Small moulding shops that make plastic parts with brass pins still load the pins by hand. An operator reaches into the open mould every shot, and the cycle drifts with the operator. They need a servo insert-pin feeding robot. It takes loose pins in bulk, puts eight at a time into the fixed mould half, and lifts the finished parts off the moving half and lays them down flat.

These shops have no automation staff. The cell must arrive as one unit that a forklift can move. It must run and be taught with a practice target before it goes near the press. The robot must later bolt onto the press itself. Upkeep is by hand tools and catalogue spares. The cell works two shifts inside the press's fence.

The pins are 5 mm in diameter and 20 mm long. The mould's 5.2 mm pin holes stand in two columns 184 mm apart, in rows 52 and 116 mm above and below the middle. Each column has a 10.1 mm locating hole at mid-height.

| Item | Target or limit |
|---|---|
| Volume | 40 cells a year |
| Cost to build | 35,000 euro |
| Full set of pins | every 25 s |
| Load at the wrist, tool included | 5 kg |
| Travel along / across / down | at least 1,250 / 550 / 800 mm |
| Mould opening | 350 mm |
| Floor space, doors shut, loose cords aside | 2.7 x 1.6 m |
| Height in use | 3.0 m |
| Mass | 800 kg |
| Supply | 230 V single phase, 32 A socket, 3 kW; air at 0.6 MPa |
| Press signals | EUROMAP 67 |
| Press pad for the robot | 350 x 220 mm, six M16: two rows 176 mm apart, 125 mm pitch |

## Design

**One visit to the mould**

The mould is open for only a few seconds, so I want to enter it once. A gripper with one face would have to take the parts out, leave, and come back with pins. I give it two faces: eight suction cups toward the moving half and eight brass pickup rods toward the fixed half. From cup lips to locating-pin tips it is 258 mm thick, which leaves 92 mm of the 350 mm opening. A 90 degree wrist then turns the cups downward to lay the parts flat.

An articulated arm could carry this tool. With 1,250 mm along and 800 mm down it would need over a metre of reach, and I expect it to take more than half of the cost aim. Three straight axes do the job with catalogue guides and belts. I give them 1,400, 620 and 900 mm between their end stops.

Two 10 mm pilot pins on the gripper find the mould's locating holes. Each tapers to 7 mm, so it catches an error of about 1.5 mm. The robot therefore needs modest stiffness, not machine-tool stiffness. The pins have 0.1 mm of room all round in their holes, and play at the pilots and in the rods can use it up. The rods' places need a tolerance, and the fit a trial in the practice mould.

**A beam that is twisted more than bent**

I put the moving mass at 110 kg: carriage 45, crosswise beam 30, slide 18, arm and wrist 12, tool and load 5. With the carriage at the far end, about 700 mm past the riser, and the arm right out, the twist is 35 x 9.81 x 0.89 + 30 x 9.81 x 0.46 = 440 N m. A closed 200 x 100 x 6 mm steel tube turns 0.00028 rad, or 0.25 mm at the arm. An open section of the same wall would be some hundreds of times softer in twist. Bending adds 0.10 mm.

The crosswise beam is an 80 x 150 mm aluminium extrusion. With 343 N at 795 mm it sags 343 x 795³ / (3 x 69,000 x 9.0e6) = 0.09 mm. The sum, about 0.4 mm, is well inside what the pilots catch.

The same 440 N m loads the traverse guide blocks: 440 / 0.14 / 2 plus a quarter of the weight is 1.8 kN on each of the front two. A size 20 block is rated 17.8 kN, which gives (17.8 / 1.8)³ x 50 = 48,000 km. At 2.8 m every 25 s two shifts run 6.5 km a day, so they don't trouble it.

**Drives**

A ball screw loses on the traverse. With a 25 mm lead it would turn at 2,760 rpm for 1.15 m/s, while a 25 mm screw of 1.5 m whirls at roughly 1,500. Instead an open toothed belt is clamped at both ends of the beam, and the motor rides on the carriage.

| Axis | Motor and reducer | Rated force | Top speed | Needed |
|---|---|---|---|---|
| Traverse | 750 W, 5:1 | 445 N | 1.15 m/s, capped | 110 kg x 4 m/s² = 440 N |
| Crosswise | 400 W, 7:1 | 350 N | 1.07 m/s | 35 kg x 5 m/s² = 175 N |
| Vertical | 750 W with brake, 4:1 | 355 N | 2 m/s | 17 kg x 9.81 = 167 N to hold |

Peak forces are about three times the rated ones.

The vertical motor has to lie above the crosswise beam. A pulley at that height would need an arm 195 mm longer. A short 1:1 belt takes the drive down to a jackshaft instead, and the arm stays at 1,215 mm.

The wrist has only two positions, so an air cylinder is enough. A 40 mm bore at 0.49 MPa gives 616 N. On a 34 mm crank that is 14.8 N m at the ends of the swing. Held out flat, a 5 kg tool with its middle 170 mm from the pivot needs 8.3 N m. Shock absorbers take the blow at each end, and set screws fix the angle.

**Eight pins through one gate**

Eight feed tubes would mean eight escapements and eight places to jam. I use one vibratory bowl, one track and one gate, and bring the nests to the gate. The nests lie at only two radii from the plate's centre, 106 and 148 mm. Turning the plate puts any nest straight below its axis, and a lift sets the height. The lift earns its place twice, because it also raises the full plate to the gripper. A sideways slide of 184 mm could replace the turning, but the lift would then need 406 mm of stroke instead of 184 to bring the top row down to the gate. The single gate serves the cost aim most.

A bronze shuttle carries one pin 40 mm from the queue to the gate, and a small cylinder pushes it into its nest. A ball plunger of 1.5 to 3 N keeps it there. Suction in a pickup rod can give at most 0.08 x 19.6 = 1.6 N, so it can't be trusted to pull the pin out. An ejector plate pushes all eight pins 8 mm, which takes their tails past the balls, and suction then only has to hold 3 g each.

The lift column's foot and the deck are drilled apart, with locating holes 198 mm apart. Two round dowels would often bind. One is round and the other is a diamond pin, which gives 0.24 mm each way along the line between them.

**Making forty a year**

Castings and moulds don't pay at this number. Skid, pedestal and riser are welded from S235 tube and laser-cut plate. The rail pads are faced and tapped after welding, so distortion is cut away. Carriage and slide plates are 15 mm 6061, laser-cut, with bores milled and threads made in jigs. Beam and arm are 6063 extrusions. The arm's rail seat is milled; the beam's milling isn't in the model yet and must be added. The carriage housing is vacuum-formed ABS in two halves with 3 degrees of draft. An injection mould for shells this large would cost more than a cell. Small hoods are sintered PA12. Sheet covers and the control box are folded DC01.

Motors, reducers, guides, belts, chains, valves and feeders are bought, so spares come from catalogues.

**Leads, assembly and service**

The control box bolts to the riser, so the drives don't ride on the carriage and they move to the press with the robot. The traverse chain carries three motor leads, three encoder leads, one signal trunk and air. The crosswise chain carries three leads and six hoses. The vertical chain carries six hoses and one switch lead. A small relay board exchanges the press signals. A stop vents the air, brakes the axes and then cuts the drives' torque.

The skid is welded first. Lift, feeder and enclosure go on it, then pedestal, practice mould, spacer and riser. The carriage is lowered onto its blocks, the slide follows, and the arm comes in from above. The enclosure's left wall stops 725 mm above the skid, about 130 mm under the hanging gripper, so the gripper can pass over it. The gripper comes off whole with four screws and one plug. Keys, spanners and circlip pliers undo the drives; changing pressed bearings by hand has still to be tried.

**Check against the brief**

The model that follows doesn't yet have the practice fence asked for below, and that holds up its release.

- Cost: not costed; the parts list must be priced against the 35,000 euro. One gate, welded frames and formed covers serve it.
- Pin set in 25 s: to be tested. I plan 8 x 1.25 = 10 s for loading, about 1.5 s for the run to the fixture and 6.8 s for the robot's moves from there, 18.3 s even in sequence; taking parts off comes on top.
- 5 kg at the wrist: drives and wrist meet it. I put the tool itself near 5 kg, so it must be weighed; little may be left for parts.
- Travel: met, 1,330 / 600 / 884 mm between the limit switches. Over the skid the hanging gripper meets a stringer about 20 mm before the lower switch, which still leaves 860 mm.
- Mould opening: met by the empty gripper, 258 mm. The parts must fit in the 92 mm left, so the buyer must give their depth.
- Floor space: met, about 2.4 x 1.4 m without the practice fence, with the chain's loop at its farthest.
- Height: met, 2.71 m with the arm up and the feet out.
- Mass: not shown. My estimate is 730 kg without the practice fence, too close for a guess, so the cell must be weighed; if the fence rides along, it must be checked against the 70 kg left. With the carriage over the pedestal I put the centre of mass about 0.8 m from the skid's left end. Pockets through the right end would start 1.04 m from the left one, and the cell would tip off the forks. So the pockets, 220 x 64 mm, run through both long sides and straddle the centre by at least 0.3 m each way; balance on the forks is to be tested. The forks go in from the front and must be 1.25 m long to bear on both sides, and the truck must carry the cell at about 0.8 m from their heels. Two ball-lock pins from the box hold the axes without brakes on the ride, and come out before the first run: 12 mm through the carriage into the beam, 8 mm through the crosswise slide's shelf into its beam. At 1 g the larger one bends over its 40 mm gap with 110 x 9.81 x 40 / 170 = 254 MPa, which hardened steel bears.
- Supply: socket and air met, behind a 25 A breaker and regulated to 0.49 MPa. The 3 kW is to be tested: the five motors give 2.7 kW at their shafts and the rest takes 0.3 kW, so with losses they would pass it if all ran at full power together. The controller caps the drives' total draw at 2.6 kW, which makes 2.9 kW in all and may slow moves that overlap.
- Press signals and pad: the riser's foot meets the pad, 350 x 220 mm with six clearance holes for M16 screws, 125 mm apart in rows 176 mm apart. Board and plug follow EUROMAP 67, to be tested on a press. The feeder's leads must be laid anew when the robot moves.

Some weak spots stay open. Neither the traverse nor the crosswise axis has a brake. The traverse's two buffers at each end take 90 J together, which stops 110 kg from 1.28 m/s, not from the 1.6 that the motor could give. A power cut would defeat a limit that holds only near the ends, so the drive holds the traverse to 1.15 m/s everywhere. That is 0.5 x 110 x 1.15² = 73 J and a fifth more, 87 J, because the mass is my estimate. The buffers then push a stop with 11.8 kN, 47.5 mm above the beam, which pulls each of its two front M8 screws with 3.3 kN; one of class 8.8 bears 21 kN. A drive that still pushes with its peak 1,340 N adds 20 J over 15 mm, and 107 J is too much for the buffers. Before release they must grow, or the limit switch must cut the torque. The vertical drive must be held to 1.6 m/s: at 2 m/s, with peak force and weight behind it, its single buffer would take 34 + 19 = 53 J, and it bears 45 J. The wrist may flip only after the arm has dropped 250 mm. Arm and belts are open, so the cell depends on the fence. Practice away from the press has none, so that need is missed until the cell brings a movable one whose gate switch stops the robot; it adds cost and takes floor round the cell. Its distance from the arm, its mass and how it travels have to be worked out, and the buyer must say whether its floor counts in the 2.7 x 1.6 m. The press plug must fit a socket on it, where the gate switch and a bridge stand in for the press's fence and stop contacts, or the robot won't start. The round dowel pairs at the crosswise beam's root and in the fixture hub will sometimes need a hand reamer, until one of each pair is changed to a diamond pin. In the arm's belt clamp a screw slot ends 0.25 mm from a tooth groove and leaves slivers to dress, and raw laser edges need the same care.

design.py (build123d, millimetres) builds the pieces and their assembly, and ends with product, the parts list, where each made piece names the folder of its shop programs. Its other words: bodies: what moves as one, the first standing still; joins: how the copies of a body hold; joints: a tree, each at 0 in the pose drawn; stops: copies that meet at the end of a range; loops: pins that close a linkage; couples: gears, screws, belts and cables; followers: pushed along until they touch; cables: drawn only; order: each copy with the way it comes from, and how far; show: about six seconds of the product at work; beside: lies by the product; yearly: how many are made in a year; spec: the ratings, loads, sizes and flows of such a product; drives: what moves each axis; tools: tool points with their payload. Part 1 of 7:

FILE: design.py
"""Servo insert-pin feeding robot: a three-axis traverse robot with a flip wrist and a two-faced gripper, on a skid with its pin feeder."""

import math
from contextlib import contextmanager
from functools import partial

from build123d import *


def grid(us, vs):
    return [(u, v) for u in us for v in vs]


def both(size, middle=0):
    return (middle - size, middle + size)


def square(pcd, middle=(0, 0)):
    """Four holes on a pitch circle, at 45 degrees."""
    return grid(both(pcd / math.sqrt(8), middle[0]), both(pcd / math.sqrt(8), middle[1]))


# ---- Standards
PITCH = {3: 0.5, 4: 0.7, 5: 0.8, 6: 1, 8: 1.25, 10: 1.5, 12: 1, 16: 2}  # ISO 261; M12 is fine, for switches
NOSE_PITCH = 1.25  # M12 nose of an ISO 6432 cylinder
CLINCH = {4: 5.4, 5: 6.4, 6: 8.7}  # holes for self-clinching nuts
CLEAR = {3: 3.4, 4: 4.5, 5: 5.5, 6: 6.6, 8: 9, 10: 11, 16: 17.5}  # ISO 273 medium
SINK = {3: 6, 4: 7.5, 5: 9.5, 6: 11, 8: 14}  # counterbores for ISO 4762 heads
LEAD_IN, PRESS, SLIP = 0.5, 0.02, 0.02
RAIL_W, RAIL_H, RAIL_PITCH, RAIL_SEAT, GUIDE_H = 20, 17.5, 60, 9, 30  # ISO 12090 size 20 guide
BLOCK_L, BLOCK_STEEL, BLOCK_W, BLOCK_ALONG, BLOCK_ACROSS = 77.5, 50.5, 44, 18, 16
B6002, B6003 = (15, 20.4, 32, 9), (17, 22.8, 35, 10)  # ISO 15 bearings: bore, inner ring, outside, width
BELT_8M = dict(pitch=8, back=1.55, land=0.7, tooth=3.2, root=2.5, tip=1.3)  # ISO 13050 H8M
BELT_5M = dict(pitch=5, back=1.13, land=0.57, tooth=2, root=1.5, tip=0.8)  # ISO 13050 H5M
TEETH_8M, TEETH_5M, TEETH_ARM, WIDE_PULLEY_L, PULLEY_5M_L = 20, 30, 32, 35, 30
R_8M, R_5M, R_ARM = TEETH_8M * 8 / math.tau, TEETH_5M * 5 / math.tau, TEETH_ARM * 5 / math.tau
Y_IDLER_D, Z_IDLER_D = 100, 60  # the least for an idler on the back of a steel-cord 8M and 5M belt
X_IDLER_D, IDLER_L, IDLER_GAP, IDLER_SPIGOT, IDLER_WASHER_T = 42.6, 34, 2, 16, 4  # the crosswise idler runs inside its belt
X_FLANGE_D, X_BELT_PLAY = 47.6, 1  # its flanges, and the room on each side of the belt
BELT_W, BELT_SQUEEZE = 30, 0.1
BELT_OFF = IDLER_GAP + IDLER_L / 2  # from the plate that carries an idler to the belt's middle
# The open belts: teeth, the pitch line over the face that carries the clamps, and a clamp's toothed length
Y_BELT, Z_BELT = dict(BELT_8M, lift=18, grip=56), dict(BELT_5M, lift=12, grip=50)
CLAMP_L, CLAMP_W, CLAMP_COVER, CLAMP_HOLES, CLAMP_TRAVEL = 70, 50, 5, grid(both(15), both(20)), 6
X_CLAMP_L, X_CLAMP_T, X_CLAMP_HOLES = 70, 10, grid((10, 35, 60), both(19))
GEAR_SQUARE, GEAR_L, GEAR_PILOT, GEAR_PCD, SHAFT_D, SHAFT_L = 78, 95, 70, 90, 19, 46  # planetary reducer
KEY_W, KEY_L, KEY_TOP, KEYWAY_TOP = 6, 25, 12, 12.3  # DIN 6885
FRAME_80 = dict(side=80, pilot=70, pcd=90, shaft=19, screw=6)  # 750 W servo flange
FRAME_60 = dict(side=60, pilot=50, pcd=70, shaft=14, screw=5)  # 400 W servo flange
MOTOR_L, BRAKE_L, MOTOR_FLANGE, MOTOR_SHAFT = 120, 35, 8, 30
BUFFER_D, BUFFER_L = 25, 30  # urethane, 0.4 kN/mm: 45 J at 15 mm of squeeze, for which every axis has room
SENSOR_L, SHORT_SENSOR_L, SENSOR_GAP = 60, 35, 2
DOG_L, DOG_W, DOG_H, DOG_HOLES = 50, 16, 10, both(15)

TRAVERSE, CROSSWISE, VERTICAL, FLIP = (-40, 1360), (-340, 280), (-885, 15), (0, 90)
Y_RUN_OUT, X_RUN_OUT, Z_RUN_OUT = 35, 10, 8  # from each limit switch to its buffer
FIXTURE_TILT = 45
LIFTING, LIFT_LIMITS, TURNING = (-247, 10), (-225, 7), both(180, FIXTURE_TILT)
EJECT_STROKE, PEN_STROKE = 15, 40
Y_RATIO, X_RATIO, Z_RATIO, TURN_RATIO, SCREW_LEAD = 5, 7, 4, 20, 10

# ---- Skid and pedestal
SKID_L, SKID_D, SKID_W, SKID_H, SKID_WALL = 1850, 1150, 75, 150, 4
RUNNER_W, RUNNER_H, RUNNER_OUT, RUNNERS = 200, 50, 100, (120, 840, 1730)
LEVELLERS, ANCHOR = [(0, -RUNNER_OUT / 2), (45, 1050)], (0, 930)  # on each runner
RUNNER_SIDES = (1, 1, -1)  # the last runner is turned over
LEVELLER_PLACES = [(x + side * u, y) for x, side in zip(RUNNERS, RUNNER_SIDES) for u, y in LEVELLERS]
LEVELLER_L, FOOT_PAD_D, FOOT_PAD_T, BOSS_D, BRACKET_BOSS = 70, 40, 8, 48, 14
SKID_TOP = RUNNER_H + SKID_H
DECK_TOP, DECK_T, FLOOR_T, DECK_GAP, OPEN_BAY = SKID_TOP - 8, 4, 6, 10, 255
CROSS_X, STRINGERS = 1040, (410, 780)
BAY_L = CROSS_X - SKID_W
POCKETS, POCKET_W, POCKET_Z = (365, 1245), 220, (-64, 0)  # they straddle the centre of mass, and end level with the stringers' undersides
PEDESTAL = (365, 930, SKID_TOP)
PED_L, PED_D, SOLE_T, LEG, LEG_H, PED_TOP = 690, 300, 12, 125, 582, (780, 320, 16)
PED_RAIL, PED_RAIL_Z, LEG_WALL, LEG_HOLES = 100, 305, 5, grid((0,), (400, 500))
SOLE_HOLES = grid((-150, -50, 50, 150), (-35, 95))
BEAM_Y = 900
SPACER = (PEDESTAL[0], BEAM_Y, SKID_TOP + SOLE_T + LEG_H + PED_TOP[2])
SPACER_BASE, SPACER_TUBE, SPACER_H = (420, 240, 15), (300, 150, 6), 165
SPACER_HOLES = grid(both(182), (-90, 0, 90))
FOOT, FOOT_HOLES = (350, 220, 20), grid((-125, 0, 125), both(88))
GAUGE = (445, 720, 512)  # the test mould's face
GAUGE_W, GAUGE_H, GAUGE_T, GAUGE_DEPTH = 260, 335, 15, 60
GAUGE_ROOM = (GAUGE_T + 3, GAUGE_DEPTH - 3)
GAUGE_HOLES, GAUGE_MOUNT = grid(both(115), both(152)), grid(both(60), (-32, 18))
GAUGE_BOX = dict(axis="z", t=3, path=[(-104, GAUGE_T), (-130, GAUGE_T), (-130, GAUGE_DEPTH), (130, GAUGE_DEPTH), (130, GAUGE_T), (104, GAUGE_T)][::-1])
TRAY_HALF, TRAY_FLOOR, TRAY_T, TRAY_PLAY = 35, -220, 1.5, 0.3
TRAY_X, TRAY_Z = both(TRAY_HALF - TRAY_T - TRAY_PLAY), (TRAY_FLOOR + TRAY_T, -GAUGE_H / 2 - TRAY_PLAY)
PIN_TRAY = dict(axis="y", t=TRAY_T, path=[(TRAY_X[0], TRAY_Z[1]), (TRAY_X[0], TRAY_Z[0]), (TRAY_X[1], TRAY_Z[0]), (TRAY_X[1], TRAY_Z[1])])
TRAY_FRONT = dict(axis="x", t=TRAY_T, path=[(0, TRAY_FLOOR), (0, -160), (-16, -160)])
PIN_FUNNEL = dict(axis="y", t=TRAY_T, path=[(-122, -110), (-TRAY_HALF, -165), (-TRAY_HALF, TRAY_FLOOR), (TRAY_HALF, TRAY_FLOOR), (TRAY_HALF, -165), (122, -110)])

# ---- Riser and traverse beam
RISER = (SPACER[0], BEAM_Y, SPACER[2] + SPACER_BASE[2] + SPACER_H + 2 * FOOT[2])
RISER_H, RISER_W, RISER_T = 340, 140, 8
RISER_SIDE = [(-148, 0), (172, 0), (162, 72, 45), (724, 288, 36), (724, RISER_H), (12, RISER_H), (-68, 262, 280)]
RISER_BACK = dict(axis="y", t=5, path=[(22, RISER_H - 1), (-66, 240), (-140, 2)])
RISER_BELLY = dict(axis="y", t=5, path=[(150, 0), (150, 92), (704, 300), (704, RISER_H)])
BEAM_L, BEAM_W, BEAM_H, BEAM_WALL = 2060, 200, 100, 6
BEAM = (1050, BEAM_Y, RISER[2] + RISER_H + BEAM_H)  # the middle of its top face
PAD_W, PAD_T, Y_RAIL_L, Y_RAILS = 30, 10, 1970, both(70)
Y_CLAMP, Y_STOP, Y_STOP_T, Y_STOP_FOOT, STOP_T, JACK_Z = 924, 1000, 28, 18, 20, 5.5
Y_STOP_HOLES, Y_BUFFERS = grid((-31, -12), both(37.5)), both(19)
CAP_X, CAP_WALL, CAP_SCREWS = 980, 3, grid((43,), both(60))
CAP_SIDE = [(0, -104), (152, -104, 52), (152, 14, 52), (0, 14)]
CAP_HUMP = [(0, -20), (128, -20), (128, 2), (48, 70, 30), (0, 70)]
Y_TRAY_X, Y_TRAY_HOLES = (130, 960), grid((170, 420, 670, 920), (-40,))
PENDANT_X, PENDANT_Y, PENDANT_Z, PENDANT, PENDANT_PLUGS = 822, -105, -137, (275, 190, 45), (-27, -6, 36, 57)
HOOK_W, HOOK_Y, HOOK_TIP, HOOK_IN, HOOK_PLAY, PENDANT_MOUNT = 60, -110, -160, 35, 0.3, grid(both(18), (-14,))
PENDANT_BRACKET = dict(axis="x", t=3, path=[(0, -BEAM_H), (-35, -BEAM_H), (-35, -205), (HOOK_Y, -205), (HOOK_Y, HOOK_TIP)])
AIR_UNIT, AIR_HOLES = (-815, -62), grid(both(26), (0,))
DUMP_VALVE, DUMP_X = (36, 60, 45), -795  # on the beam's rear face

# ---- Control box, behind the riser
BOX, BOX_W, BOX_D, BOX_H, BOX_T, BOX_LIP, CHASSIS_T = (785, 1005, 1080), 600, 180, 300, 2, 18, 4
BOX_SHELL = dict(axis="x", t=BOX_T, path=[(BOX_D, BOX_H - BOX_LIP), (BOX_D, BOX_H), (0, BOX_H), (0, 0), (BOX_D, 0), (BOX_D, BOX_LIP)])
BOX_MOUNT = [(-270, 60), (-270, 265), (0, 265), (250, 265)]
LID_HOLES = grid((-270, 0, 270), (11, BOX_H - 11))
FAN, FAN_SIDE, FAN_HOLE_PITCH, STOP_BUTTON = (90, 170), 80, 71.5, (215, 262)
MAIN_SWITCH, MAIN_SWITCH_L, MAIN_SWITCH_HOLES = (125, 252), 48, grid(both(24), both(24))
TOP_ENTRY, END_ENTRY, ENTRY_PITCH, ENTRY_SCREWS = (120, 90), (134, 90), 18, grid((0,), both(72))
WASHER_T, THICK_WASHER_T = 1.6, 3  # ISO 7089 M8, and a load washer M6
CHASSIS_Y = BOX_T + WASHER_T + CHASSIS_T
DEVICES = {  # width, height, depth and places on the chassis
    "Servo drive": (40, 150, 110, [(x, 140) for x in range(-225, 0, 50)]),
    "Motion controller": (110, 70, 45, [(80, 200)]),
    "Power supply": (40, 95, 100, [(40, 80)]),
    "Mains filter": (50, 85, 40, [(100, 80)]),
    "Breaker": (36, 85, 70, [(158, 80)]),
    "Contactor": (45, 80, 85, [(212, 80)]),
    "Safety relay": (45, 95, 100, [(260, 80)]),
    "Fuse terminal": (12, 70, 55, [(67.5, 80)]),
    "Mains terminal": (18, 60, 45, [(148, 200)]),
    "Earth bar": (12, 90, 22, [(8, 140)]),
}
EAR, EAR_T = 6, 4  # from a device's body to its fixing screw, and under that screw's head
BOARD, BOARD_HOLES, BOARD_LIFT = (110, 80, 1.6), grid(both(50), both(35)), 10
RELAY_BOARD, SHELL_EARTH, LID_EARTH = (215, 198), (-30, 135), (-30, 60)
RELAY_PLUGS = {"controller": (14, -31), "arm up": (-16, -31), "contacts": (-22, 31), "machine": (22, 31)}
SIGNAL_PLUGS = {"supply": (-32, 31), "trunk": (14, 31), "valves": (-36, -4), "slide": (22, 4)}
INPUT_PLUGS = grid(range(-39, 39, 13), (-30,))
JUNCTION = (30, 60, 24)  # sensor junction box

# ---- Traverse carriage; its origin is on the plate's top, under the drive pulley
CARRIAGE_T = 15
CARRIAGE = (425, BEAM_Y, BEAM[2] + PAD_T + GUIDE_H + CARRIAGE_T)
CARRIAGE_X, Y_BLOCKS = (-305, 235), grid((-260, 190), Y_RAILS)
Y_PULLEY_Z, Y_MOUNT_T, Y_SPREAD = 75, 15, 60
Y_IDLERS = grid(both(Y_SPREAD), (BEAM[2] + Y_BELT["lift"] + Y_BELT["back"] + Y_IDLER_D / 2 - CARRIAGE[2],))
Y_MOUNT_HOLES = grid(both(80), (BELT_OFF + Y_MOUNT_T / 2,))
Y_LOCK = (190, 30)  # on the ride a 12 mm ball-lock pin holds the carriage to the beam here
Y_SENSOR_Y = -40
Y_SENSORS = grid((-75, -50, 75), (Y_SENSOR_Y,))  # home and the two limits
Y_DOGS = [CARRIAGE[0] - BEAM[0] + x + end + way * (DOG_L / 2 - Y_RUN_OUT) for (x, _), end, way in zip(Y_SENSORS[1:], TRAVERSE, (-1, 1))]
ROOT_T, ROOT_HOLES, ROOT_DOWELS = 20, grid((-205, -170), (-75, -25, 25, 75)), grid((-187,), both(50))
CHEEK_X, CHEEK_FEET, CHEEK_HOLES = (-145, -130), grid((-137.5,), (-70, 0, 70)), grid((-70, 70), (50, 140))
X_MOUNT_HOLES = grid((118, 142), (125, 165))
HOUSING_W, HOUSING_WALL, HOUSING_EDGE, HOUSING_DRAFT, HOUSING_SEAM = 120, 2.6, 26, 3, 0.6
HOUSING_SIDE = [(-60, -60), (322, -60), (322, 372, 60), (-28, 390, 75), (-60, 200, 40)]
GAUGE_DIALS, CHAIN_DOOR = grid((81, 143), (303,)), ((135, 215), (190, 232))
FRAME_X = HOUSING_W - HOUSING_WALL
RIGHT_FRAME = dict(axis="y", t=3, path=[(94, 0), (FRAME_X, 0), (FRAME_X, 335)])
LEFT_FRAME = dict(axis="y", t=5, path=[(-FRAME_X, 335), (-FRAME_X, 0), (-91, 0)])
FRONT_POST = dict(axis="x", t=3, path=[(-56.05, 120), (-56.05, 0), (-30, 0)])
RIGHT_FEET, LEFT_FEET, POST_FEET = grid((102,), (60, 150, 240)), grid((-99,), (60, 125)), grid(both(15), (-40,))
RIGHT_SCREWS, LEFT_SCREWS, FRONT_SCREWS = [(22, 170), (200, 115), (200, 55)], [(22, 225), (125, 225)], grid(both(14), (101,))
Y_LEDGE_HOLES, STAND_PIPE = grid((150, 200), (255,)), (272, 228)
IO_BOARD, VALVES, EJECTORS = (75, 200), (72, 150), [(45, 285), (95, 285)]
VALVE_BANK, EJECTOR, VALVE_X = (90, 80, 50), (20, 60, 40), LEFT_FRAME["t"] - FRAME_X

# ---- Crosswise beam; its origin is on the rail face, in the middle of the rails
X_BEAM_W, X_BEAM_H, X_BEAM_Y = 80, 150, (-450, 665)
CROSS = (CARRIAGE[0] + CHEEK_X[0], 335, CARRIAGE[2] + ROOT_T + X_BEAM_H / 2)
X_BEAM_OUTLINE = [(-X_BEAM_W, -75, 3), (0, -75, 3), (0, 75, 3), (-X_BEAM_W, 75, 3)]
X_BEAM_VOIDS = [[(-75, -65, 2), (-10, -65, 2), (-10, -2, 2), (-75, -2, 2)], [(-75, 3, 2), (-10, 3, 2), (-10, 70, 2), (-75, 70, 2)]]
X_RAIL_L, X_RAILS, X_BELT_W = 900, both(50), 25
X_BELT_X, X_BELT_TOP, X_IDLER_Y, X_PULLEY_Y = -30, 90, -482.5, 775
X_AXLE_Z = X_BELT_TOP - BELT_5M["back"] - R_5M
X_STOPS, X_STOP_HOLES = (-420, 410), both(20)
X_SENSOR_X = -68
TIP_FLANGE, TIP_HOLES, TIP_CAP_SCREWS = 8, grid((-5,), (-25, 20)), grid((X_BEAM_Y[0] + 8,), both(40))
X_TRAY_Y, X_TRAY_HOLES = (-430, 640), grid((-400, -60, 280, 600), (-38,))
GUARD_HOLES = grid((-6,), (45, 85))
X_GUARD = dict(axis="z", t=1.5, path=[(-55, X_BEAM_Y[1] + 2), (-55, X_PULLEY_Y + 48), (0, X_PULLEY_Y + 48)])

# ---- Crosswise slide; its origin is on the plate's back, level with the beam's middle and in line with the arm
SLIDE, SLIDE_T = (CROSS[0] + GUIDE_H, 350, CROSS[2]), 15
X_BLOCKS, Z_BLOCKS = grid((-50, 78), X_RAILS), grid((0,), (-115, -35))
Z_MOTOR, JACKSHAFT, Z_MOTOR_TRAVEL = (78, 175), (78, -20), 4
ARM_W, ARM_D, ARM_L = 70, 60, 1215
ARM_X = SLIDE_T + GUIDE_H + ARM_W / 2
OUTER_X, OUTER_T = ARM_X + BELT_OFF, 12
Z_SPREAD = R_ARM + Z_BELT["back"] + Z_IDLER_D / 2
Z_IDLERS = grid((ARM_D / 2 + Z_BELT["lift"] + Z_BELT["back"] + Z_IDLER_D / 2,), both(Z_SPREAD, JACKSHAFT[1]))
BRIDGES, BRIDGE_W, BRIDGE_H, BRIDGE_SCREWS = (82.5, -127.5), 26, 25, both(6.5)
BRIDGE_HOLES = grid([JACKSHAFT[0] + y for y in BRIDGE_SCREWS], BRIDGES)
STRIKER_Y, STRIKER_HOLES = (-65, 85), grid((-35, 40), (0,))
# Each of the arm's three dogs runs in a lane of its own, and passes no other dog's switch
ZONE_SENSOR = (-38, -165)  # the arm dog: down in the mould
HOME_SENSORS = grid((-62,), (-135, -100))  # the home dog: arm up, then the upper limit
LOW_SENSOR = (36, -100)  # a limit dog on the arm's back: the lower limit
Z_SENSORS = [ZONE_SENSOR, *HOME_SENSORS, LOW_SENSOR]
SHELF_T, Z_SENSOR_WAY, SLIDE_JUNCTION = 12, (-76, -78), (-66, 78)
SHELF_TOP, SHELF_HOLES = X_BELT_TOP + SHELF_T, grid((-25, 15, 55, 105), (X_BELT_TOP + SHELF_T / 2,))
X_LOCK = (-79, 152)  # on the ride an 8 mm ball-lock pin holds the slide to the crosswise beam here
X_MOUTH = -45  # where the belt enters its clamp
X_CLAMP_SCREWS = [(X_BELT_X - GUIDE_H + v, X_MOUTH + u) for u, v in X_CLAMP_HOLES]
X_SENSORS = grid((X_SENSOR_X - GUIDE_H,), (140, 164, 188))  # home and the two limits
X_DOGS = [SLIDE[1] - CROSS[1] + y + end + way * (DOG_L / 2 - X_RUN_OUT) for (_, y), end, way in zip(X_SENSORS[1:], CROSSWISE, (-1, 1))]
HOOD_X, HOOD_Y, HOOD_TOP, HOOD_WALL, HOOD_HOLES = (-305, -1), (32, 124), 282, 2.5, grid((-280, -200), (25, 131))
COVER_Y, COVER_Z = (-94, 111), (-214, 90)
SLIDE_COVER = dict(axis="z", t=1.5, r=6, path=[(17, COVER_Y[1]), (122, COVER_Y[1]), (156, 52), (156, COVER_Y[0]), (1, COVER_Y[0])])
COVER_FRONT, COVER_REAR = grid((SLIDE_T / 2,), (-150, 10)), grid((OUTER_X + OUTER_T / 2,), (-90, 40))
POST_HOLES, GUIDE_HOLES = grid((SLIDE_T / 2,), (160, 190)), grid(both(12), (225,))

# ---- Vertical arm; its origin is the middle of its lower end
ARM = (SLIDE[0] + ARM_X, SLIDE[1], 1435)
DUCT_W, DUCT_D, DUCT_Z = 24, 1.5, (80, 950)
RAIL_LAND, SKIM = 13, 1  # half the width of the land under the rail, and what the mill takes off a rail seat
ARM_OUTLINE = [(-62, -30, 1), (-DUCT_W / 2, -30), (-DUCT_W / 2, DUCT_D - 30), (DUCT_W / 2, DUCT_D - 30), (DUCT_W / 2, -30), (35, -30, 3), (35, 30, 3), (-35, 30, 3),
               (-35, RAIL_LAND), (-35 - SKIM, RAIL_LAND), (-35 - SKIM, -RAIL_LAND), (-35, -RAIL_LAND), (-35, -26.5, 1), (-62, -26.5, 1)]
ARM_VOIDS = [[(-27, -12, 4), (-14, -25.5, 4), (14, -25.5, 4), (27, -12, 4), (27, 12, 4), (14, 25.5, 4), (-14, 25.5, 4), (-27, 12, 4)]]
ARM_END_HOLES = grid(both(27), both(22))
Z_RAIL_L, Z_MOUTHS, Z_LUG, Z_LUG_T = 1090, (60, 1140), 1195, 25
Z_LUG_HOLES = grid(both(25), (Z_LUG + 8,))
Z_DOG, Z_DOG_X, Z_DOG_Z = (46, 56, 16), -38, 710
HOME_DOG = dict(axis="z", t=3, path=[(-22, -ARM_D / 2), (-49, -ARM_D / 2), (-49, -72)])
HOME_DOG_Z = SLIDE[2] - ARM[2] + HOME_SENSORS[1][1] - VERTICAL[1] + Z_RUN_OUT - Z_DOG[1] / 2
LOW_DOG = ((DOG_W - ARM_W) / 2, SLIDE[2] - ARM[2] + LOW_SENSOR[1] - VERTICAL[0] - Z_RUN_OUT + DOG_L / 2)
Z_SENSOR_TIPS = [ARM_X + face - SENSOR_GAP for face in (Z_DOG_X - Z_DOG[0] / 2, *[HOME_DOG["path"][-1][0]] * 2, LOW_DOG[0] - DOG_W / 2)]
ARM_DOORS = ((1086, 1106), (225, 285))  # where the hoses go in and come out
RAM_WINDOWS = ((42, 104), (116, 183))  # for the wrist cylinder's throttles and reed switches
TOP_COVER_Z, TOP_COVER_HOLES, TOP_HOLES, SPARE_PORTS = (955, 1150), grid((0,), (985, 1090)), grid(both(27), (-22,)), grid((-20, 15), (-44,))

# ---- Wrist; its origin is on the pivot
PIVOT_Y, PIVOT_Z, CRANK = 27, -50, 34
WRIST = (ARM[0], ARM[1] + PIVOT_Y, ARM[2] + PIVOT_Z)
THROW = CRANK * math.sin(math.radians(45))
FORK_IN, FORK_OUT, FORK_T, EAR_R, FLAP_W, TOOL_FACE = 34, 46, 15, 24, 66, 23
FLAP_HOLES, FLAP_DOWELS = grid(both(22), (-70, -100)), grid(both(22), (-85,))  # under the windows of the gripper's plates
TAIL_Y, FACE_Y, PAD_X, REST_PAD = -68, 31, 20, (16, 5, 8)  # levers of the hanging and the flipped stop; DIN 6321 head, height and shank
STOP_Z = TOOL_FACE + REST_PAD[1]
WRIST_STOPS, ABSORBERS = [(-PAD_X, TAIL_Y), (PAD_X, FACE_Y)], [(PAD_X, TAIL_Y), (-PAD_X, FACE_Y)]
ABSORBER_L, ABSORBER_STROKE, ABSORBER_SPARE, ABSORBER_PLUNGER = 64, 7, 1, 6
WRIST_SHAFT_D, JOURNAL = 16, 0.012  # its bearing seats are ground to m5
RAM_L, RAM_D = 220, 43  # wrist cylinder from eye to eye

# ---- Insert heads of the gripper and of the fixture; z runs along the pins, from the base plate's back
GRIPPER = (ARM[0], WRIST[1] + TOOL_FACE, 1215)
FIXTURE = (1450, 641, 1140)
HEAD_W, HEAD_L, HEAD_T, POST_D, POST_L, SLEEVE_D, SLEEVE_L = 230, 320, 8, 12, 65, 14, 37
FACE_Z = HEAD_T + POST_L
PIN_X, PIN_ROWS, INSERT_D, INSERT_L = 92, (-116, -52, 52, 116), 5, 20
PINS, POSTS, PILOTS = grid(both(PIN_X), PIN_ROWS), grid(both(PIN_X), both(84)), grid(both(PIN_X), (0,))
PILOT_D, PILOT_SHANK = 10, 8.03
EJECTOR_L, EJECTOR_HEAD, RETAINER_T, RETAINER_SCREWS = 58, 3, 3, (-102, -66, 66, 102)
PUCK_PORTS, PEN_PORTS, CUP_MANIFOLD = (8, 27), (-7, -80), -26
PUSHER_Z, PUSHER_T, PUCK_SIDE, PUCK_L, PUCK_HOLES = 48, 6, 36, 35, [(-12.75, -12.75), (12.75, 12.75)]
CUP_POSTS, CUP_POST_L, CUP_PLATE_T = grid(both(66), both(126)), 91, 6
TOOL_HOLES, TOOL_DOWELS = ([(x, z + WRIST[2] - GRIPPER[2]) for x, z in holes] for holes in (FLAP_HOLES, FLAP_DOWELS))
MANIFOLD, MANIFOLD_HOLES = (76, 20, 14), grid(both(32), (0,))
TOOL_COUPLING, TOOL_COUPLING_Y, PLUNGER_Z = (64, 14, 24), 20, SLEEVE_L - 8
TOOL_COUPLING_HOLES = grid(both(27), (TOOL_COUPLING_Y,))
TOOL_PORTS = grid((19, 11, 1, -10, -19), (-18,))  # ejector out and in, cups, pins, reed switches
END_BAR_T, END_BAR_HOLES = 10, grid(both(60), both(HEAD_L / 2 - 5))
HUB_D, HUB_L, HUB_PCD, HUB_FLANGE, HUB_RECESS, SHAFT_SHOULDER = 60, 48, 44, 14, 6.5, 5
HUB_DOWELS = grid((0,), both(HUB_PCD / 2))

# ---- Fixture lift; its origin is on the turning axis, at the lift plate's back
LIFT, LIFT_T = (FIXTURE[0], FIXTURE[1] + HUB_L + SHAFT_SHOULDER, FIXTURE[2]), 12
COLUMN, COLUMN_WALL, COLUMN_X, COLUMN_FOOT_T, COLUMN_TOP = 80, 8, -100, 12, -50
COLUMN_BASE = DECK_TOP + COLUMN_FOOT_T - LIFT[2]
COLUMN_HOLES, COLUMN_DOWELS = grid((-170, 20, 195), (0, 130)), [(-40, 0), (110, 130)]
COLUMN_PIN_D, COLUMN_PIN_L, COLUMN_PIN_OUT = 6, 16, 5  # a round dowel places the foot and a diamond pin clocks it
DIAMOND_D, DIAMOND_L, DIAMOND_LAND, DIAMOND_FLANK = 5.9, 6, 1, 30  # the diamond pin's head
LIFT_RAIL_L, LIFT_RAIL_Z, LIFT_BLOCKS = 470, -285, grid((COLUMN_X,), (-210, -110))
SPINDLE, NUT_Z, NUT_HOLES, NUT_MOUNT = (-188, 70), (-250, -230), grid(both(19), (0,)), grid(both(18, -188), (-240,))
STOOL_TOP, STOOL_H, STOOL_T, STOOL_W, STOOL_BACK, STOOL_HOLES = -555, 90, 15, 70, 48, grid(both(22), (-60, -30))
SUPPORT_PCD = 44  # FK12 bearing unit
MAST_HOLES = grid((-34,), (52, 72))
LIFT_SENSOR, TURN_SENSOR, LIFT_DOG_Y = (-53, -205), (0, -105), 53  # the lift's limits and the fixture's home
LIFT_DOGS = [LIFT_SENSOR[1] + limit + way * DOG_L / 2 for limit, way in zip(LIFT_LIMITS, (-1, 1))]
LIFT_DOG_HOLES, TURN_DOG_HOLES = [(LIFT_DOG_Y, z + u) for z in LIFT_DOGS for u in DOG_HOLES], grid(TURN_SENSOR[1:], DOG_HOLES)

# ---- Pin feeder; its origin is the mouth of the gate, on the axis of the pin that is loaded
LOADER = (FIXTURE[0], 511, 850)
TABLE, TABLE_SIZE, TABLE_LEG, TABLE_WALL = (1400, 300, 550), (480, 430, 8), 40, 3
SHAKER_BOX, SHAKER_BOX_AT, TABLE_EARTH, TABLE_JUNCTION = (60, 100, 70), (-185, 105), (-140, 195), (-40, 160)
STAGE, STAGE_SIZE = (1530, 405, 740), (220, 216, 8)
BOWL_R, BOWL_H, BOWL_DRIVE_H, MOUNT_H, BOWL_JACK = 140, 108, 166, 20, 14
CHUTE_RISE, TRACK_RISE = 1, 0.1  # a pin steps down at each hand-over
BOWL = (LOADER[0] + PEN_STROKE - BOWL_R, 215, TABLE[2] + MOUNT_H + BOWL_JACK)
BOWL_FEET = [(160 * math.cos(math.radians(a)), 160 * math.sin(math.radians(a))) for a in (90, 210, 330)]
GATE_T, GATE_FEET, GATE_HOLES = 12, grid((-5, 85), (-6,)), grid((-15, 80), both(15))
ESCAPE_X, ESCAPE_Y, ESCAPE_H, SHUTTLE_W, SHUTTLE_H = (-25, 103), (-62, -GATE_T), 46, 20.5, 16
ESCAPE_END_HOLES, PEN_REACH, SHUTTLE_X = grid((-50,), both(12)), 28, (-15, 55)
RAMP, RAMP_ANGLE, SIGHT, NEST_SENSOR = 1, 20, 0.5, (0, 32)
PIN_SENSOR = (PEN_STROKE, -GATE_T - SIGHT / 2)
TRACK_Y, TRACK_HOLES, SHAKER_HOLES = (-221, -64), grid(both(9, PEN_STROKE), (-170, -110)), grid(both(32, PEN_STROKE), (-140,))

# ---- Enclosure
CAGE, CAGE_L, CAGE_H, PROFILE, SASH, SILL = (CROSS_X, 0, SKID_TOP), 760, 850, 40, 30, 25
SLOT_W, SLOTS, CORE_D = 8.2, {40: (4, 10, 6.5, 12, 4.5), 30: (2.2, 8, 4.5, 9, 4)}, 6.8  # slot 8: lip, half width, shoulder, depth, half floor
LOW_WALL = 725  # the left and the rear wall
FRONT_RAIL_L, SIDE_RAIL_L = CAGE_L - 4 * PROFILE, SKID_D - 2 * PROFILE
DOOR_W, DOOR_H, DOOR_GAP, DOOR_Z, PANE_T, PANE_BED, PANE_IN, SQUEEZE = 530, 760, 3, 47.5, 5, 2, 3, 0.3
HINGE_Z, HINGE_H, HINGE_T, HANDLE_PITCH = both(295), 50, 8, 120
STRIKE_T, STRIKE_HOLES = 5, both(25)
BRACKETS = {"large": (78, 55), "small": (40, 17)}  # leg, and corner to screw
BRACKET_X = (CROSS_X - BRACKETS["large"][1], CROSS_X + CAGE_L + BRACKETS["small"][1])
PANE_SCREWS = grid(both(FRONT_RAIL_L / 2 - 16), (CAGE_H - 2 * PROFILE - 18,))

# ---- Energy chains: pitch, height, width, wall, the most that a link bends, and the end bracket's screws
LARGE_LINK = dict(pitch=62.5, h=35, w=78, wall=5, bend=36, screw=5)
MEDIUM_LINK = dict(pitch=40, h=20, w=70, wall=5, bend=38, screw=4)
SMALL_LINK = dict(pitch=40, h=20, w=50, wall=5, bend=50, screw=4)
END_FLOOR, LOOP, X_LOOP = 4, 100, 130
SMALL_SEAT, LARGE_SEAT = SMALL_LINK["h"] / 2 + END_FLOOR, LARGE_LINK["h"] / 2 + END_FLOOR
END_SCREWS = both(10)
# The moving end's pin, the way the chain leaves it, the side it bends to, from there to the fixed end's pin,
# and for each end the screws' length and the sheet under their lock nuts (0 in a tapped hole)
Y_CHAIN = dict(link=LARGE_LINK, start=(600, 1075, 1733), heading=(1, 0, 0), side=(0, 0, -1), reach=875, drop=318, sag=85, links=21, still=0, ends=((16, 3), (16, 3)))
X_CHAIN = dict(link=MEDIUM_LINK, start=(156, 385, CROSS[2] + X_BELT_TOP - SMALL_SEAT), heading=(0, -1, 0), side=(0, 0, -1), reach=100, drop=X_LOOP, sag=0, links=15, still=0, ends=((10, 0), (16, 3)))
Z_CHAIN = dict(link=SMALL_LINK, start=(ARM[0] - ARM_W / 2 - SMALL_SEAT, ARM[1], 2570), heading=(0, 0, 1), side=(-1, 0, 0), reach=-435, drop=LOOP, sag=0, links=15, still=8, ends=((10, 0), (12, 0)))
LIFT_CHAIN = dict(link=SMALL_LINK, start=(1448, LIFT[1] + 37, 1305), heading=(0, 0, 1), side=(1, 0, 0), reach=-105, drop=LOOP, sag=0, links=7, still=5, ends=((16, 3), (10, 0)))


def chain_screws(chain, fixed, origin, axis):
    """The two screws of a chain's moving or fixed end, seen along an axis from an origin."""
    link, heading, side = chain["link"], Vector(chain["heading"]), Vector(chain["side"])
    along = chain["reach"] - chain["still"] * link["pitch"] if fixed else 0
    middle = Vector(chain["start"]) - Vector(origin) + heading * (along - link["pitch"] / 2) + side * chain["drop"] * fixed
    return [tuple(c for c, name in zip(middle + heading.cross(side) * v, "xyz") if name != axis) for v in END_SCREWS]


Y_TRAY_Z = Y_CHAIN["start"][2] - Y_CHAIN["drop"] - LARGE_SEAT - BEAM[2]
Y_TRAY = dict(axis="x", t=3, path=[(BEAM_W / 2, -25), (BEAM_W / 2, Y_TRAY_Z - 3), (224, Y_TRAY_Z - 3), (224, -50)])
Y_LEDGE_Z = Y_CHAIN["start"][2] + LARGE_SEAT - CARRIAGE[2]
Y_LEDGE = dict(axis="y", t=3, path=[(HOUSING_W, 265), (HOUSING_W, Y_LEDGE_Z), (162, Y_LEDGE_Z)])
X_TRAY_Z = X_BELT_TOP - X_LOOP - 2 * SMALL_SEAT
X_TRAY = dict(axis="y", t=3, path=[(-168, X_TRAY_Z + 18), (-168, X_TRAY_Z - 3), (-X_BEAM_W, X_TRAY_Z - 3), (-X_BEAM_W, -25)])
Z_GUIDE_X = Z_CHAIN["start"][0] - LOOP - SMALL_SEAT - SLIDE[0]
Z_GUIDE = dict(axis="z", t=2, path=[(Z_GUIDE_X, -22), (Z_GUIDE_X, 28), (SLIDE_T, 28)])
GUIDE_FOOT_X = (Z_GUIDE_X - 14, Z_GUIDE_X - 2)
GUIDE_FEET = grid((sum(GUIDE_FOOT_X) / 2,), (-27, 26))
MAST_X = LIFT_CHAIN["start"][0] - SMALL_SEAT - LIFT[0]
LIFT_MAST = dict(axis="z", t=3, path=[(-46, 0), (MAST_X, 0), (MAST_X, 62)])
CHAIN_POST = (MAST_X + LOOP + 2 * SMALL_SEAT + TABLE_LEG / 2, LIFT_CHAIN["start"][1] - LIFT[1])

STEEL, SHEET, ALU, EXTRUDED, SHAFT_STEEL = "mild steel S235", "steel DC01", "aluminium 6061-T6", "aluminium 6063-T6", "steel C45"
BLUE, WHITE, GREY, BRIGHT, ZINC, BLACK = "#3f5cc4 paint", "#e4e6e8 paint", "#8c8c84 paint", "aluminium", "zinc steel", "blackened steel"

# ======== Features. Seen along x a point is (y, z), along y (x, z), along z (x, y); a third number rounds that corner.
WAY = {"x": Vector(1, 0, 0), "y": Vector(0, 1, 0), "z": Vector(0, 0, 1)}
CUT = Mode.SUBTRACT


def toward(way):
    return WAY[way[-1]] * (-1 if way[0] == "-" else 1)


def point(axis, level, at):
    return Vector(*at[: "xyz".index(axis)], level, *at["xyz".index(axis) : 2])


def on(axis, level):
    return {"x": Plane.YZ.offset(level), "y": Plane.XZ.offset(-level), "z": Plane.XY.offset(level)}[axis]


def stand(at, z="+z", x=None):
    """A place whose own z and x point along the named ways."""
    return Plane(at, toward(x or ("+y" if z[-1] == "x" else "+x")), toward(z)).location


def shifted(points, by):
    return [(u + by[0], v + by[1]) for u, v in points]


def rect(us, vs, r=0):
    return [(us[0], vs[0], r), (us[1], vs[0], r), (us[1], vs[1], r), (us[0], vs[1], r)]


def round_corner(before, corner, after, r):
    """Start, middle and end of the arc that rounds a corner."""
    a, b = (before - corner).normalized(), (after - corner).normalized()
    half = math.radians(a.get_angle(b)) / 2
    return [corner + a * (r / math.tan(half)), corner + (a + b).normalized() * (r / math.sin(half) - r), corner + b * (r / math.tan(half))]


def outline(corners):
    spots = [Vector(c[0], c[1]) for c in corners]
    runs = [round_corner(spots[k - 1], spots[k], spots[(k + 1) % len(spots)], c[2]) if c[2:] and c[2] else [spots[k]] for k, c in enumerate(corners)]
    edges = [Edge.make_three_point_arc(*run) for run in runs if len(run) == 3]
    edges += [Edge.make_line(runs[k - 1][-1], run[0]) for k, run in enumerate(runs) if (runs[k - 1][-1] - run[0]).length > 1e-6]
    face = Face(Wire(edges))
    return face if face.normal_at().Z > 0 else -face


def plate(axis, span, *outlines, mode=Mode.ADD):
    with BuildSketch(on(axis, span[0])) as sketch:
        add([outline(corners) for corners in outlines])
    extrude(sketch.sketch, span[1] - span[0], WAY[axis], mode=mode)


def block(xs, ys, zs, mode=Mode.ADD):
    plate("z", zs, rect(xs, ys), mode=mode)


def rod(axis, span, d, points=((0, 0),), mode=Mode.ADD):
    with BuildSketch(on(axis, span[0])) as sketch:
        with Locations(*points):
            Circle(d / 2)
    extrude(sketch.sketch, span[1] - span[0], WAY[axis], mode=mode)


def hexagon(span, flats, mode=Mode.ADD):
    with BuildSketch(on("z", span[0])) as sketch:
        RegularPolygon(flats / 2, 6, major_radius=False)
    extrude(sketch.sketch, span[1] - span[0], mode=mode)


def holes(axis, span, d, points=((0, 0),)):
    rod(axis, span, d, points, CUT)


def slots(axis, span, d, travel, points, angle=0):
    with BuildSketch(on(axis, span[0])) as sketch:
        with Locations(*points):
            SlotCenterToCenter(travel, d, rotation=angle)
    extrude(sketch.sketch, span[1] - span[0], WAY[axis], mode=CUT)


def tapped(axis, face, depth, d, points=((0, 0),), pitch=None):
    """Blind threads, with the tap drill three pitches deeper; the depth's sign is the way in."""
    pitch = pitch or PITCH[d]
    holes(axis, (face, face + depth + math.copysign(3 * pitch, depth)), round(d - pitch + 0.01, 1), points)
    holes(axis, (face, face + depth), d, points)


def sunk(axis, span, d, points, depth=None):
    """Clearance holes, counterbored from the span's first end."""
    holes(axis, span, CLEAR[d], points)
    holes(axis, (span[0], span[0] + math.copysign(depth or d + 0.5, span[1] - span[0])), SINK[d], points)


def seat(axis, span, d, points=((0, 0),)):
    """An H7 bore with a lead-in at the span's first end."""
    holes(axis, span, d, points)
    with Locations(*[stand(point(axis, span[0], at), ("+" if span[1] > span[0] else "-") + axis) for at in points]):
        Cone(d / 2 + LEAD_IN, d / 2 - LEAD_IN, 2 * LEAD_IN, align=(Align.CENTER, Align.CENTER, Align.MIN), mode=CUT)


def turned(*corners, mode=Mode.ADD):
    """A revolve about z through (diameter, z); a third number chamfers that corner."""
    spots, line = [Vector(c[0] / 2, c[1]) for c in corners], []
    for k, c in enumerate(corners):
        line += [spots[k] + (spots[n % len(spots)] - spots[k]).normalized() * c[2] for n in (k - 1, k + 1)] if c[2:] else [spots[k]]
    with BuildSketch(Plane.XZ) as sketch:
        add(outline([(p.X, p.Y) for p in line]))
    revolve(sketch.sketch, Axis.Z, mode=mode)


def tube(axis, span, w, h, wall, at=(0, 0)):
    """EN 10219 hollow section."""
    plate(axis, span, rect(both(w / 2, at[0]), both(h / 2, at[1]), 2 * wall))
    plate(axis, span, rect(both(w / 2 - wall, at[0]), both(h / 2 - wall, at[1]), wall), mode=CUT)


def beside(path, t, closed=False):
    """The corners of a path, moved t to its left, and whether the path turns left at each."""
    spots, out = [Vector(c[0], c[1]) for c in path], []
    for k, here in enumerate(spots):
        a = (here - spots[k - 1] if k or closed else spots[1] - here).normalized()
        b = (spots[(k + 1) % len(spots)] - here).normalized() if k < len(spots) - 1 or closed else a
        there = here + WAY["z"].cross(a + b) * (t / (1 + a.dot(b)))
        out.append((there.X, there.Y, a.cross(b).Z > 0))
    return out


def inset(corners, t):
    return [(u, v, max(c[2] - (t if left else -t), 0) if c[2:] and c[2] else 0) for c, (u, v, left) in zip(corners, beside(corners, t, True))]


def folded(span, axis, t, path, r=None):
    """Sheet that lies to the left of a path, with an inside radius r at each fold."""
    r, far, ends = r or 1.5 * t, beside(path, t), (0, len(path) - 1)
    near = [(*path[k], 0 if k in ends else r + t * left) for k, (_, _, left) in enumerate(far)]
    plate(axis, span, near + [(u, v, 0 if k in ends else r + t * (not left)) for k, (u, v, left) in enumerate(far)][::-1])


def rail_holes(length):
    count = (length - 14) // RAIL_PITCH + 1
    return [RAIL_PITCH * (k - (count - 1) / 2) for k in range(count)]


def block_holes(blocks, upright=False):
    pattern = grid(both(BLOCK_ACROSS), both(BLOCK_ALONG)) if upright else grid(both(BLOCK_ALONG), both(BLOCK_ACROSS))
    return [hole for at in blocks for hole in shifted(pattern, at)]


def reducer_seat(axis, span, at):
    """Pilot bore and screws for a reducer that bears on the span's first end."""
    seat(axis, span, GEAR_PILOT, [at])
    sunk(axis, span[::-1], 6, square(GEAR_PCD, at))


def ears(size, places):
    return [(u, v + way * (size[1] / 2 + EAR)) for u, v in places for way in (-1, 1)]


# ======== The parts list
PIECES, MAKERS = {}, {}


def title(make):
    return make.__name__[5:].replace("_", " ").capitalize()


def made(material, finish, **more):
    def enter(make):
        PIECES[title(make)], MAKERS[title(make)] = {"folder": make.__name__[5:], "material": material, "finish": finish, **more}, make
        return make

    return enter


def buy(name, make, what, material=None, finish=None, grams=None, **more):
    words = {"bought": what, "material": material, "finish": finish, "grams": grams, **more}
    PIECES[name], MAKERS[name] = {word: value for word, value in words.items() if value}, make
    return make


def bought(*words, **more):
    return lambda make: buy(title(make), make, *words, **more)


def threads(d, axis, span, points=((0, 0),), male=False, pitch=None):
    return [{"male": male, "d": d, "pitch": pitch or PITCH[d], "from": list(point(axis, span[0], at)), "to": list(point(axis, span[1], at))} for at in points]


# ======== Skid, pedestal and test mould
def mitred(axis, length, inward):
    """A skid tube from 0 to length, mitred at both ends; inward is the sign of its short side."""
    tube(axis, (0, length), SKID_W, SKID_H, SKID_WALL)
    corners = [(0, -inward * SKID_W / 2), (length, -inward * SKID_W / 2), (length - SKID_W, inward * SKID_W / 2), (SKID_W, inward * SKID_W / 2)]
    plate("z", both(SKID_H), corners if axis == "x" else [c[::-1] for c in corners], mode=Mode.INTERSECT)


def skid_side(inward):
    """A long side with its fork pockets."""
    with BuildPart() as p:
        mitred("x", SKID_L, inward)
        holes("z", both(SKID_H), BRACKET_BOSS + 0.2, grid(BRACKET_X, (inward * (PROFILE / 2 - SKID_W / 2),)))  # a boss above, a drain below
        plate("y", both(SKID_W), *[rect(both(POCKET_W / 2, x), POCKET_Z, 8) for x in POCKETS], mode=CUT)
    return p.part


@made(STEEL, BLUE)
def make_skid_side():
    return skid_side(1)


@made(STEEL, BLUE)
def make_skid_rear_side():
    return skid_side(-1)


@made(STEEL, BLUE)
def make_bracket_boss():
    with BuildPart() as p:
        turned((8, -14), (BRACKET_BOSS, -14, LEAD_IN), (BRACKET_BOSS, 0, LEAD_IN), (8, 0))
    return p.part


@made(STEEL, BLUE)
def make_skid_end():
    with BuildPart() as p:
        mitred("y", SKID_D, 1)
    return p.part


@made(STEEL, BLUE)
def make_skid_cross_tube():
    with BuildPart() as p:
        tube("y", (SKID_W, SKID_D - SKID_W), SKID_W, SKID_H, SKID_WALL)
    return p.part


@made(STEEL, BLUE)
def make_skid_stringer():
    with BuildPart() as p:
        tube("x", (0, BAY_L), SKID_W, SKID_W, SKID_WALL)
    return p.part


@made(STEEL, BLUE)
def make_runner():
    with BuildPart() as p:
        tube("y", (DECK_T - RUNNER_OUT, SKID_D - DECK_T), RUNNER_W, RUNNER_H, SKID_WALL)
        holes("z", both(RUNNER_H), BOSS_D + 0.2, LEVELLERS)
        holes("z", both(RUNNER_H), 14, [ANCHOR])
    return p.part


@made(STEEL, BLUE)
def make_runner_cap():
    with BuildPart() as p:
        plate("y", (0, DECK_T), rect(both(RUNNER_W / 2), both(RUNNER_H / 2), 2 * SKID_WALL))
        holes("y", (0, DECK_T), 14)  # vent
    return p.part


@made(STEEL, BLUE)
def make_leveller_boss():
    with BuildPart() as p:
        turned((16, 0), (BOSS_D, 0, 1), (BOSS_D, RUNNER_H, 1), (16, RUNNER_H))
        holes("z", (0, FOOT_PAD_T + 1), FOOT_PAD_D + 2)  # the foot pad draws up into here
    return p.part


@made(STEEL, BLUE)
def make_front_deck():
    with BuildPart() as p:
        block((0, BAY_L), (0, STRINGERS[0] - SKID_W - DECK_GAP), (-DECK_T, 0))
    return p.part


@made(STEEL, BLUE)
def make_middle_deck():
    with BuildPart() as p:
        block((0, BAY_L - OPEN_BAY), (0, STRINGERS[1] - STRINGERS[0] - SKID_W), (-DECK_T, 0))
    return p.part

@made(STEEL, BLUE)
def make_feeder_deck():
    with BuildPart() as p:
        block((SKID_W, SKID_L - SKID_W - CROSS_X), (SKID_W, SKID_D - SKID_W), (-FLOOR_T, 0))
        holes("z", (-FLOOR_T, 0), 6, shifted(COLUMN_HOLES, (LIFT[0] - CROSS_X, LIFT[1])))
        seat("z", (0, -FLOOR_T), COLUMN_PIN_D, shifted(COLUMN_DOWELS, (LIFT[0] - CROSS_X, LIFT[1])))
        holes("z", (-FLOOR_T, 0), 30, shifted([(RUNNERS[2], ANCHOR[1]), LEVELLER_PLACES[-1]], (-CROSS_X, 0)))  # keys reach the anchor and the leveller
    return p.part


@made(STEEL, BLUE)
def make_pedestal_pad():
    with BuildPart() as p:
        block(both(190), (STRINGERS[1] + SKID_W - PEDESTAL[1], SKID_D - SKID_W - PEDESTAL[1]), (-PED_TOP[2], 0))
        holes("z", (-PED_TOP[2], 0), 16, SOLE_HOLES)
    return p.part


@made(STEEL, BLUE)
def make_pedestal_sole():
    with BuildPart() as p:
        plate("z", (0, SOLE_T), rect(both(PED_L / 2), both(PED_D / 2), 8))
        holes("z", (0, SOLE_T), CLEAR[16], SOLE_HOLES)
        holes("z", (0, SOLE_T), 30, [(RUNNERS[0] - PEDESTAL[0], ANCHOR[1] - PEDESTAL[1]), *grid(both((PED_L - LEG) / 2), both((PED_D - LEG) / 2))])  # the anchor's way and vents
        holes("z", (0, SOLE_T), 20, shifted(LEVELLER_PLACES[1:2], (-PEDESTAL[0], -PEDESTAL[1])))  # for the leveller's key
    return p.part


@made(STEEL, BLUE)
def make_pedestal_leg():
    with BuildPart() as p:
        tube("z", (0, LEG_H), LEG, LEG, LEG_WALL)
        holes("x", (0, LEG), 14, LEG_HOLES)
    return p.part


@made(STEEL, BLUE)
def make_pedestal_rail():
    with BuildPart() as p:
        tube("x", both(PED_L / 2 - LEG), LEG, PED_RAIL, LEG_WALL)
        holes("y", (-LEG, 0), 5, shifted(GAUGE_MOUNT, (GAUGE[0] - PEDESTAL[0], GAUGE[2] - SKID_TOP - PED_RAIL_Z)))
    return p.part


@made(STEEL, BLUE)
def make_pedestal_top():
    with BuildPart() as p:
        plate("z", (0, PED_TOP[2]), rect(both(PED_TOP[0] / 2), both(PED_TOP[1] / 2), 8))
        holes("z", (0, PED_TOP[2]), 16, shifted(SPACER_HOLES, (0, BEAM_Y - PEDESTAL[1])))
    return p.part


@made(ALU, GREY)
def make_test_mould():
    with BuildPart() as p:
        plate("y", (0, GAUGE_T), rect(both(GAUGE_W / 2), both(GAUGE_H / 2), 5))
        sunk("y", (0, GAUGE_T), 6, GAUGE_HOLES)
        seat("y", (0, GAUGE_T), INSERT_D + 0.2, PINS)
        seat("y", (0, GAUGE_T), PILOT_D + 0.1, PILOTS)
    return p.part


@made(SHEET, GREY)
def make_test_mould_box():
    with BuildPart() as p:
        folded(both(GAUGE_H / 2), **GAUGE_BOX)
        holes("y", (0, GAUGE_T + 5), CLINCH[6], GAUGE_HOLES)
        holes("y", both(5, GAUGE_DEPTH), CLEAR[5], GAUGE_MOUNT)
    return p.part


@made("rubber NBR", "black rubber")
def make_pin_wiper():  # brakes the pins behind the test mould, and holds them until the next ones come
    with BuildPart() as p:
        plate("y", (GAUGE_T, GAUGE_T + 2), rect(both(10), both(PIN_ROWS[-1] + 10), 3))
        holes("y", both(5, GAUGE_T), INSERT_D - 0.4, grid((0,), PIN_ROWS))
        holes("y", both(5, GAUGE_T), PILOT_D + 1)
    return p.part


@made(SHEET, ZINC)
def make_pin_tray():
    with BuildPart() as p:
        folded((0, GAUGE_ROOM[1] - TRAY_T), **PIN_TRAY)
    return p.part


@made(SHEET, ZINC)
def make_tray_front():  # its lip is the grip
    with BuildPart() as p:
        folded(both(TRAY_HALF), **TRAY_FRONT)
    return p.part


@made(SHEET, ZINC)
def make_tray_back():
    with BuildPart() as p:
        plate("y", (GAUGE_ROOM[1] - TRAY_T, GAUGE_ROOM[1]), rect(TRAY_X, TRAY_Z, 4))
    return p.part


@made(SHEET, GREY)
def make_pin_funnel():  # leads the pins that are pushed through the test mould into the tray, which slides in its throat
    with BuildPart() as p:
        folded(GAUGE_ROOM, **PIN_FUNNEL)
    return p.part


# ======== Spacer, riser and traverse beam
@made(STEEL, WHITE)
def make_spacer_base():
    with BuildPart() as p:
        plate("z", (0, SPACER_BASE[2]), rect(both(SPACER_BASE[0] / 2), both(SPACER_BASE[1] / 2), 10))
        plate("z", (0, SPACER_BASE[2]), rect(both(125), both(50), 15), mode=CUT)
        holes("z", (0, SPACER_BASE[2]), CLEAR[16], SPACER_HOLES)
    return p.part


@made(STEEL, WHITE)
def make_spacer_tube():
    with BuildPart() as p:
        tube("z", (0, SPACER_H), *SPACER_TUBE)
    return p.part


def flange(hole):
    with BuildPart() as p:
        plate("z", (-FOOT[2], 0), rect(both(FOOT[0] / 2), both(FOOT[1] / 2), 10))
        plate("z", (-FOOT[2], 0), rect(both(120), both(48), 15), mode=CUT)
        holes("z", (-FOOT[2], 0), hole, FOOT_HOLES)
    return p.part


@made(STEEL, WHITE)
def make_spacer_top():
    return flange(16)


@made(STEEL, WHITE)
def make_riser_foot():
    return flange(CLEAR[16])


@made(STEEL, WHITE)
def make_riser_side():
    with BuildPart() as p:
        plate("y", both(RISER_T / 2), RISER_SIDE)
    return p.part


@made(STEEL, WHITE)
def make_riser_back():
    with BuildPart() as p:
        folded(both(RISER_W / 2 - RISER_T), **RISER_BACK)
    return p.part


@made(STEEL, WHITE)
def make_riser_belly():
    with BuildPart() as p:
        folded(both(RISER_W / 2 - RISER_T), **RISER_BELLY)
    return p.part


@made(STEEL, WHITE)
def make_box_boss():
    length = BOX[1] - BEAM_Y - RISER_W / 2
    with BuildPart() as p:
        turned((0, 0), (22, 0, LEAD_IN), (22, length, LEAD_IN), (0, length))
        tapped("z", 0, 16, 8)
    return p.part


def clamp_holes(belt):
    return shifted(CLAMP_HOLES, (belt["grip"] / 2, 0))


def clamp_height(belt):
    return belt["lift"] + belt["back"] - BELT_SQUEEZE


Y_STOP_BOLTS = [(way * (Y_STOP + u), v) for way in (-1, 1) for u, v in Y_STOP_HOLES]


@made(STEEL, WHITE)
def make_traverse_beam():
    top, bottom = (-2 * BEAM_WALL, 0), (-BEAM_H, 2 * BEAM_WALL - BEAM_H)
    with BuildPart() as p:
        tube("x", both(BEAM_L / 2), BEAM_W, BEAM_H, BEAM_WALL, (0, -BEAM_H / 2))
        holes("z", top, 5, [(way * (Y_CLAMP + u), v) for way in (-1, 1) for u, v in clamp_holes(Y_BELT)])
        holes("z", top, CLEAR[8], Y_STOP_BOLTS)
        holes("z", top, 12.1, shifted([Y_LOCK], (CARRIAGE[0] - BEAM[0], 0)))
        holes("z", top, 4, [(x + u, Y_SENSOR_Y) for x in Y_DOGS for u in DOG_HOLES])
        holes("z", bottom, 4, [(way * (CAP_X + u), v) for way in (-1, 1) for u, v in CAP_SCREWS])
        holes("z", bottom, 5, shifted(PENDANT_MOUNT, (PENDANT_X, 0)) + shifted(AIR_HOLES, AIR_UNIT))
        holes("y", (0, BEAM_W), 5, Y_TRAY_HOLES)
        holes("y", (0, BEAM_W), 4, grid(both(DUMP_VALVE[1] / 2 + EAR, DUMP_X), (-BEAM_H / 2,)))
    return p.part


@made(STEEL, WHITE)
def make_rail_pad():
    with BuildPart() as p:
        block(both(Y_RAIL_L / 2), both(PAD_W / 2), (0, PAD_T))
        holes("z", (0, PAD_T), 5, grid(rail_holes(Y_RAIL_L), (0,)))
    return p.part


def cap_body(wall, mode):
    """The beam cap's outside, or the room in it."""
    for corners, half in ((CAP_SIDE, BEAM_W / 2 + 4), (CAP_HUMP, BEAM_W / 2 - 6)):
        with BuildPart(mode=Mode.PRIVATE) as lobe:
            plate("y", both(half - wall), inset([(c[0] or -30, *c[1:]) for c in corners], wall))
            fillet([edge for face in lobe.faces().filter_by(Axis.Y) for edge in face.edges() if edge.center().X > -20], 12 - wall)
        add(lobe.part, mode=mode)


@made("PA12", WHITE)
def make_beam_cap():
    with BuildPart() as p:
        cap_body(0, Mode.ADD)
        cap_body(CAP_WALL, CUT)
        plate("y", both(BEAM_W), [(-40, -110), (2, -110), (46, -48, 40), (4, 8), (30, 24, 6), (4, 54), (4, 80), (-40, 80)], mode=CUT)  # scalloped mouth
        rod("z", (-BEAM_H - 2, -BEAM_H), 14, CAP_SCREWS)
        holes("z", both(8, -BEAM_H), CLEAR[4], CAP_SCREWS)
    return p.part


Y_BUFFER_Z = CARRIAGE[2] - CARRIAGE_T / 2 - BEAM[2]


@made(ALU, BRIGHT)
def make_traverse_stop():  # its toes reach forward on both sides of the belt clamp, so that a blow does not pry the bolts
    half = [(Y_STOP_T, 46, 4), (-40, 46, 4), (-40, 29, 4), (0, 29, 8.5)]
    with BuildPart() as p:
        plate("z", (0, Y_STOP_FOOT), half + [(x, -y, r) for x, y, r in half[::-1]])
        block((0, Y_STOP_T), both(33), (0, Y_BUFFER_Z + 13))
        holes("x", (0, Y_STOP_T), 8, grid(Y_BUFFERS, (Y_BUFFER_Z,)))
        holes("x", (0, Y_STOP_T), CLEAR[5], [(0, JACK_Z)])
        holes("z", (0, Y_STOP_FOOT), CLEAR[8], Y_STOP_HOLES)
    return p.part
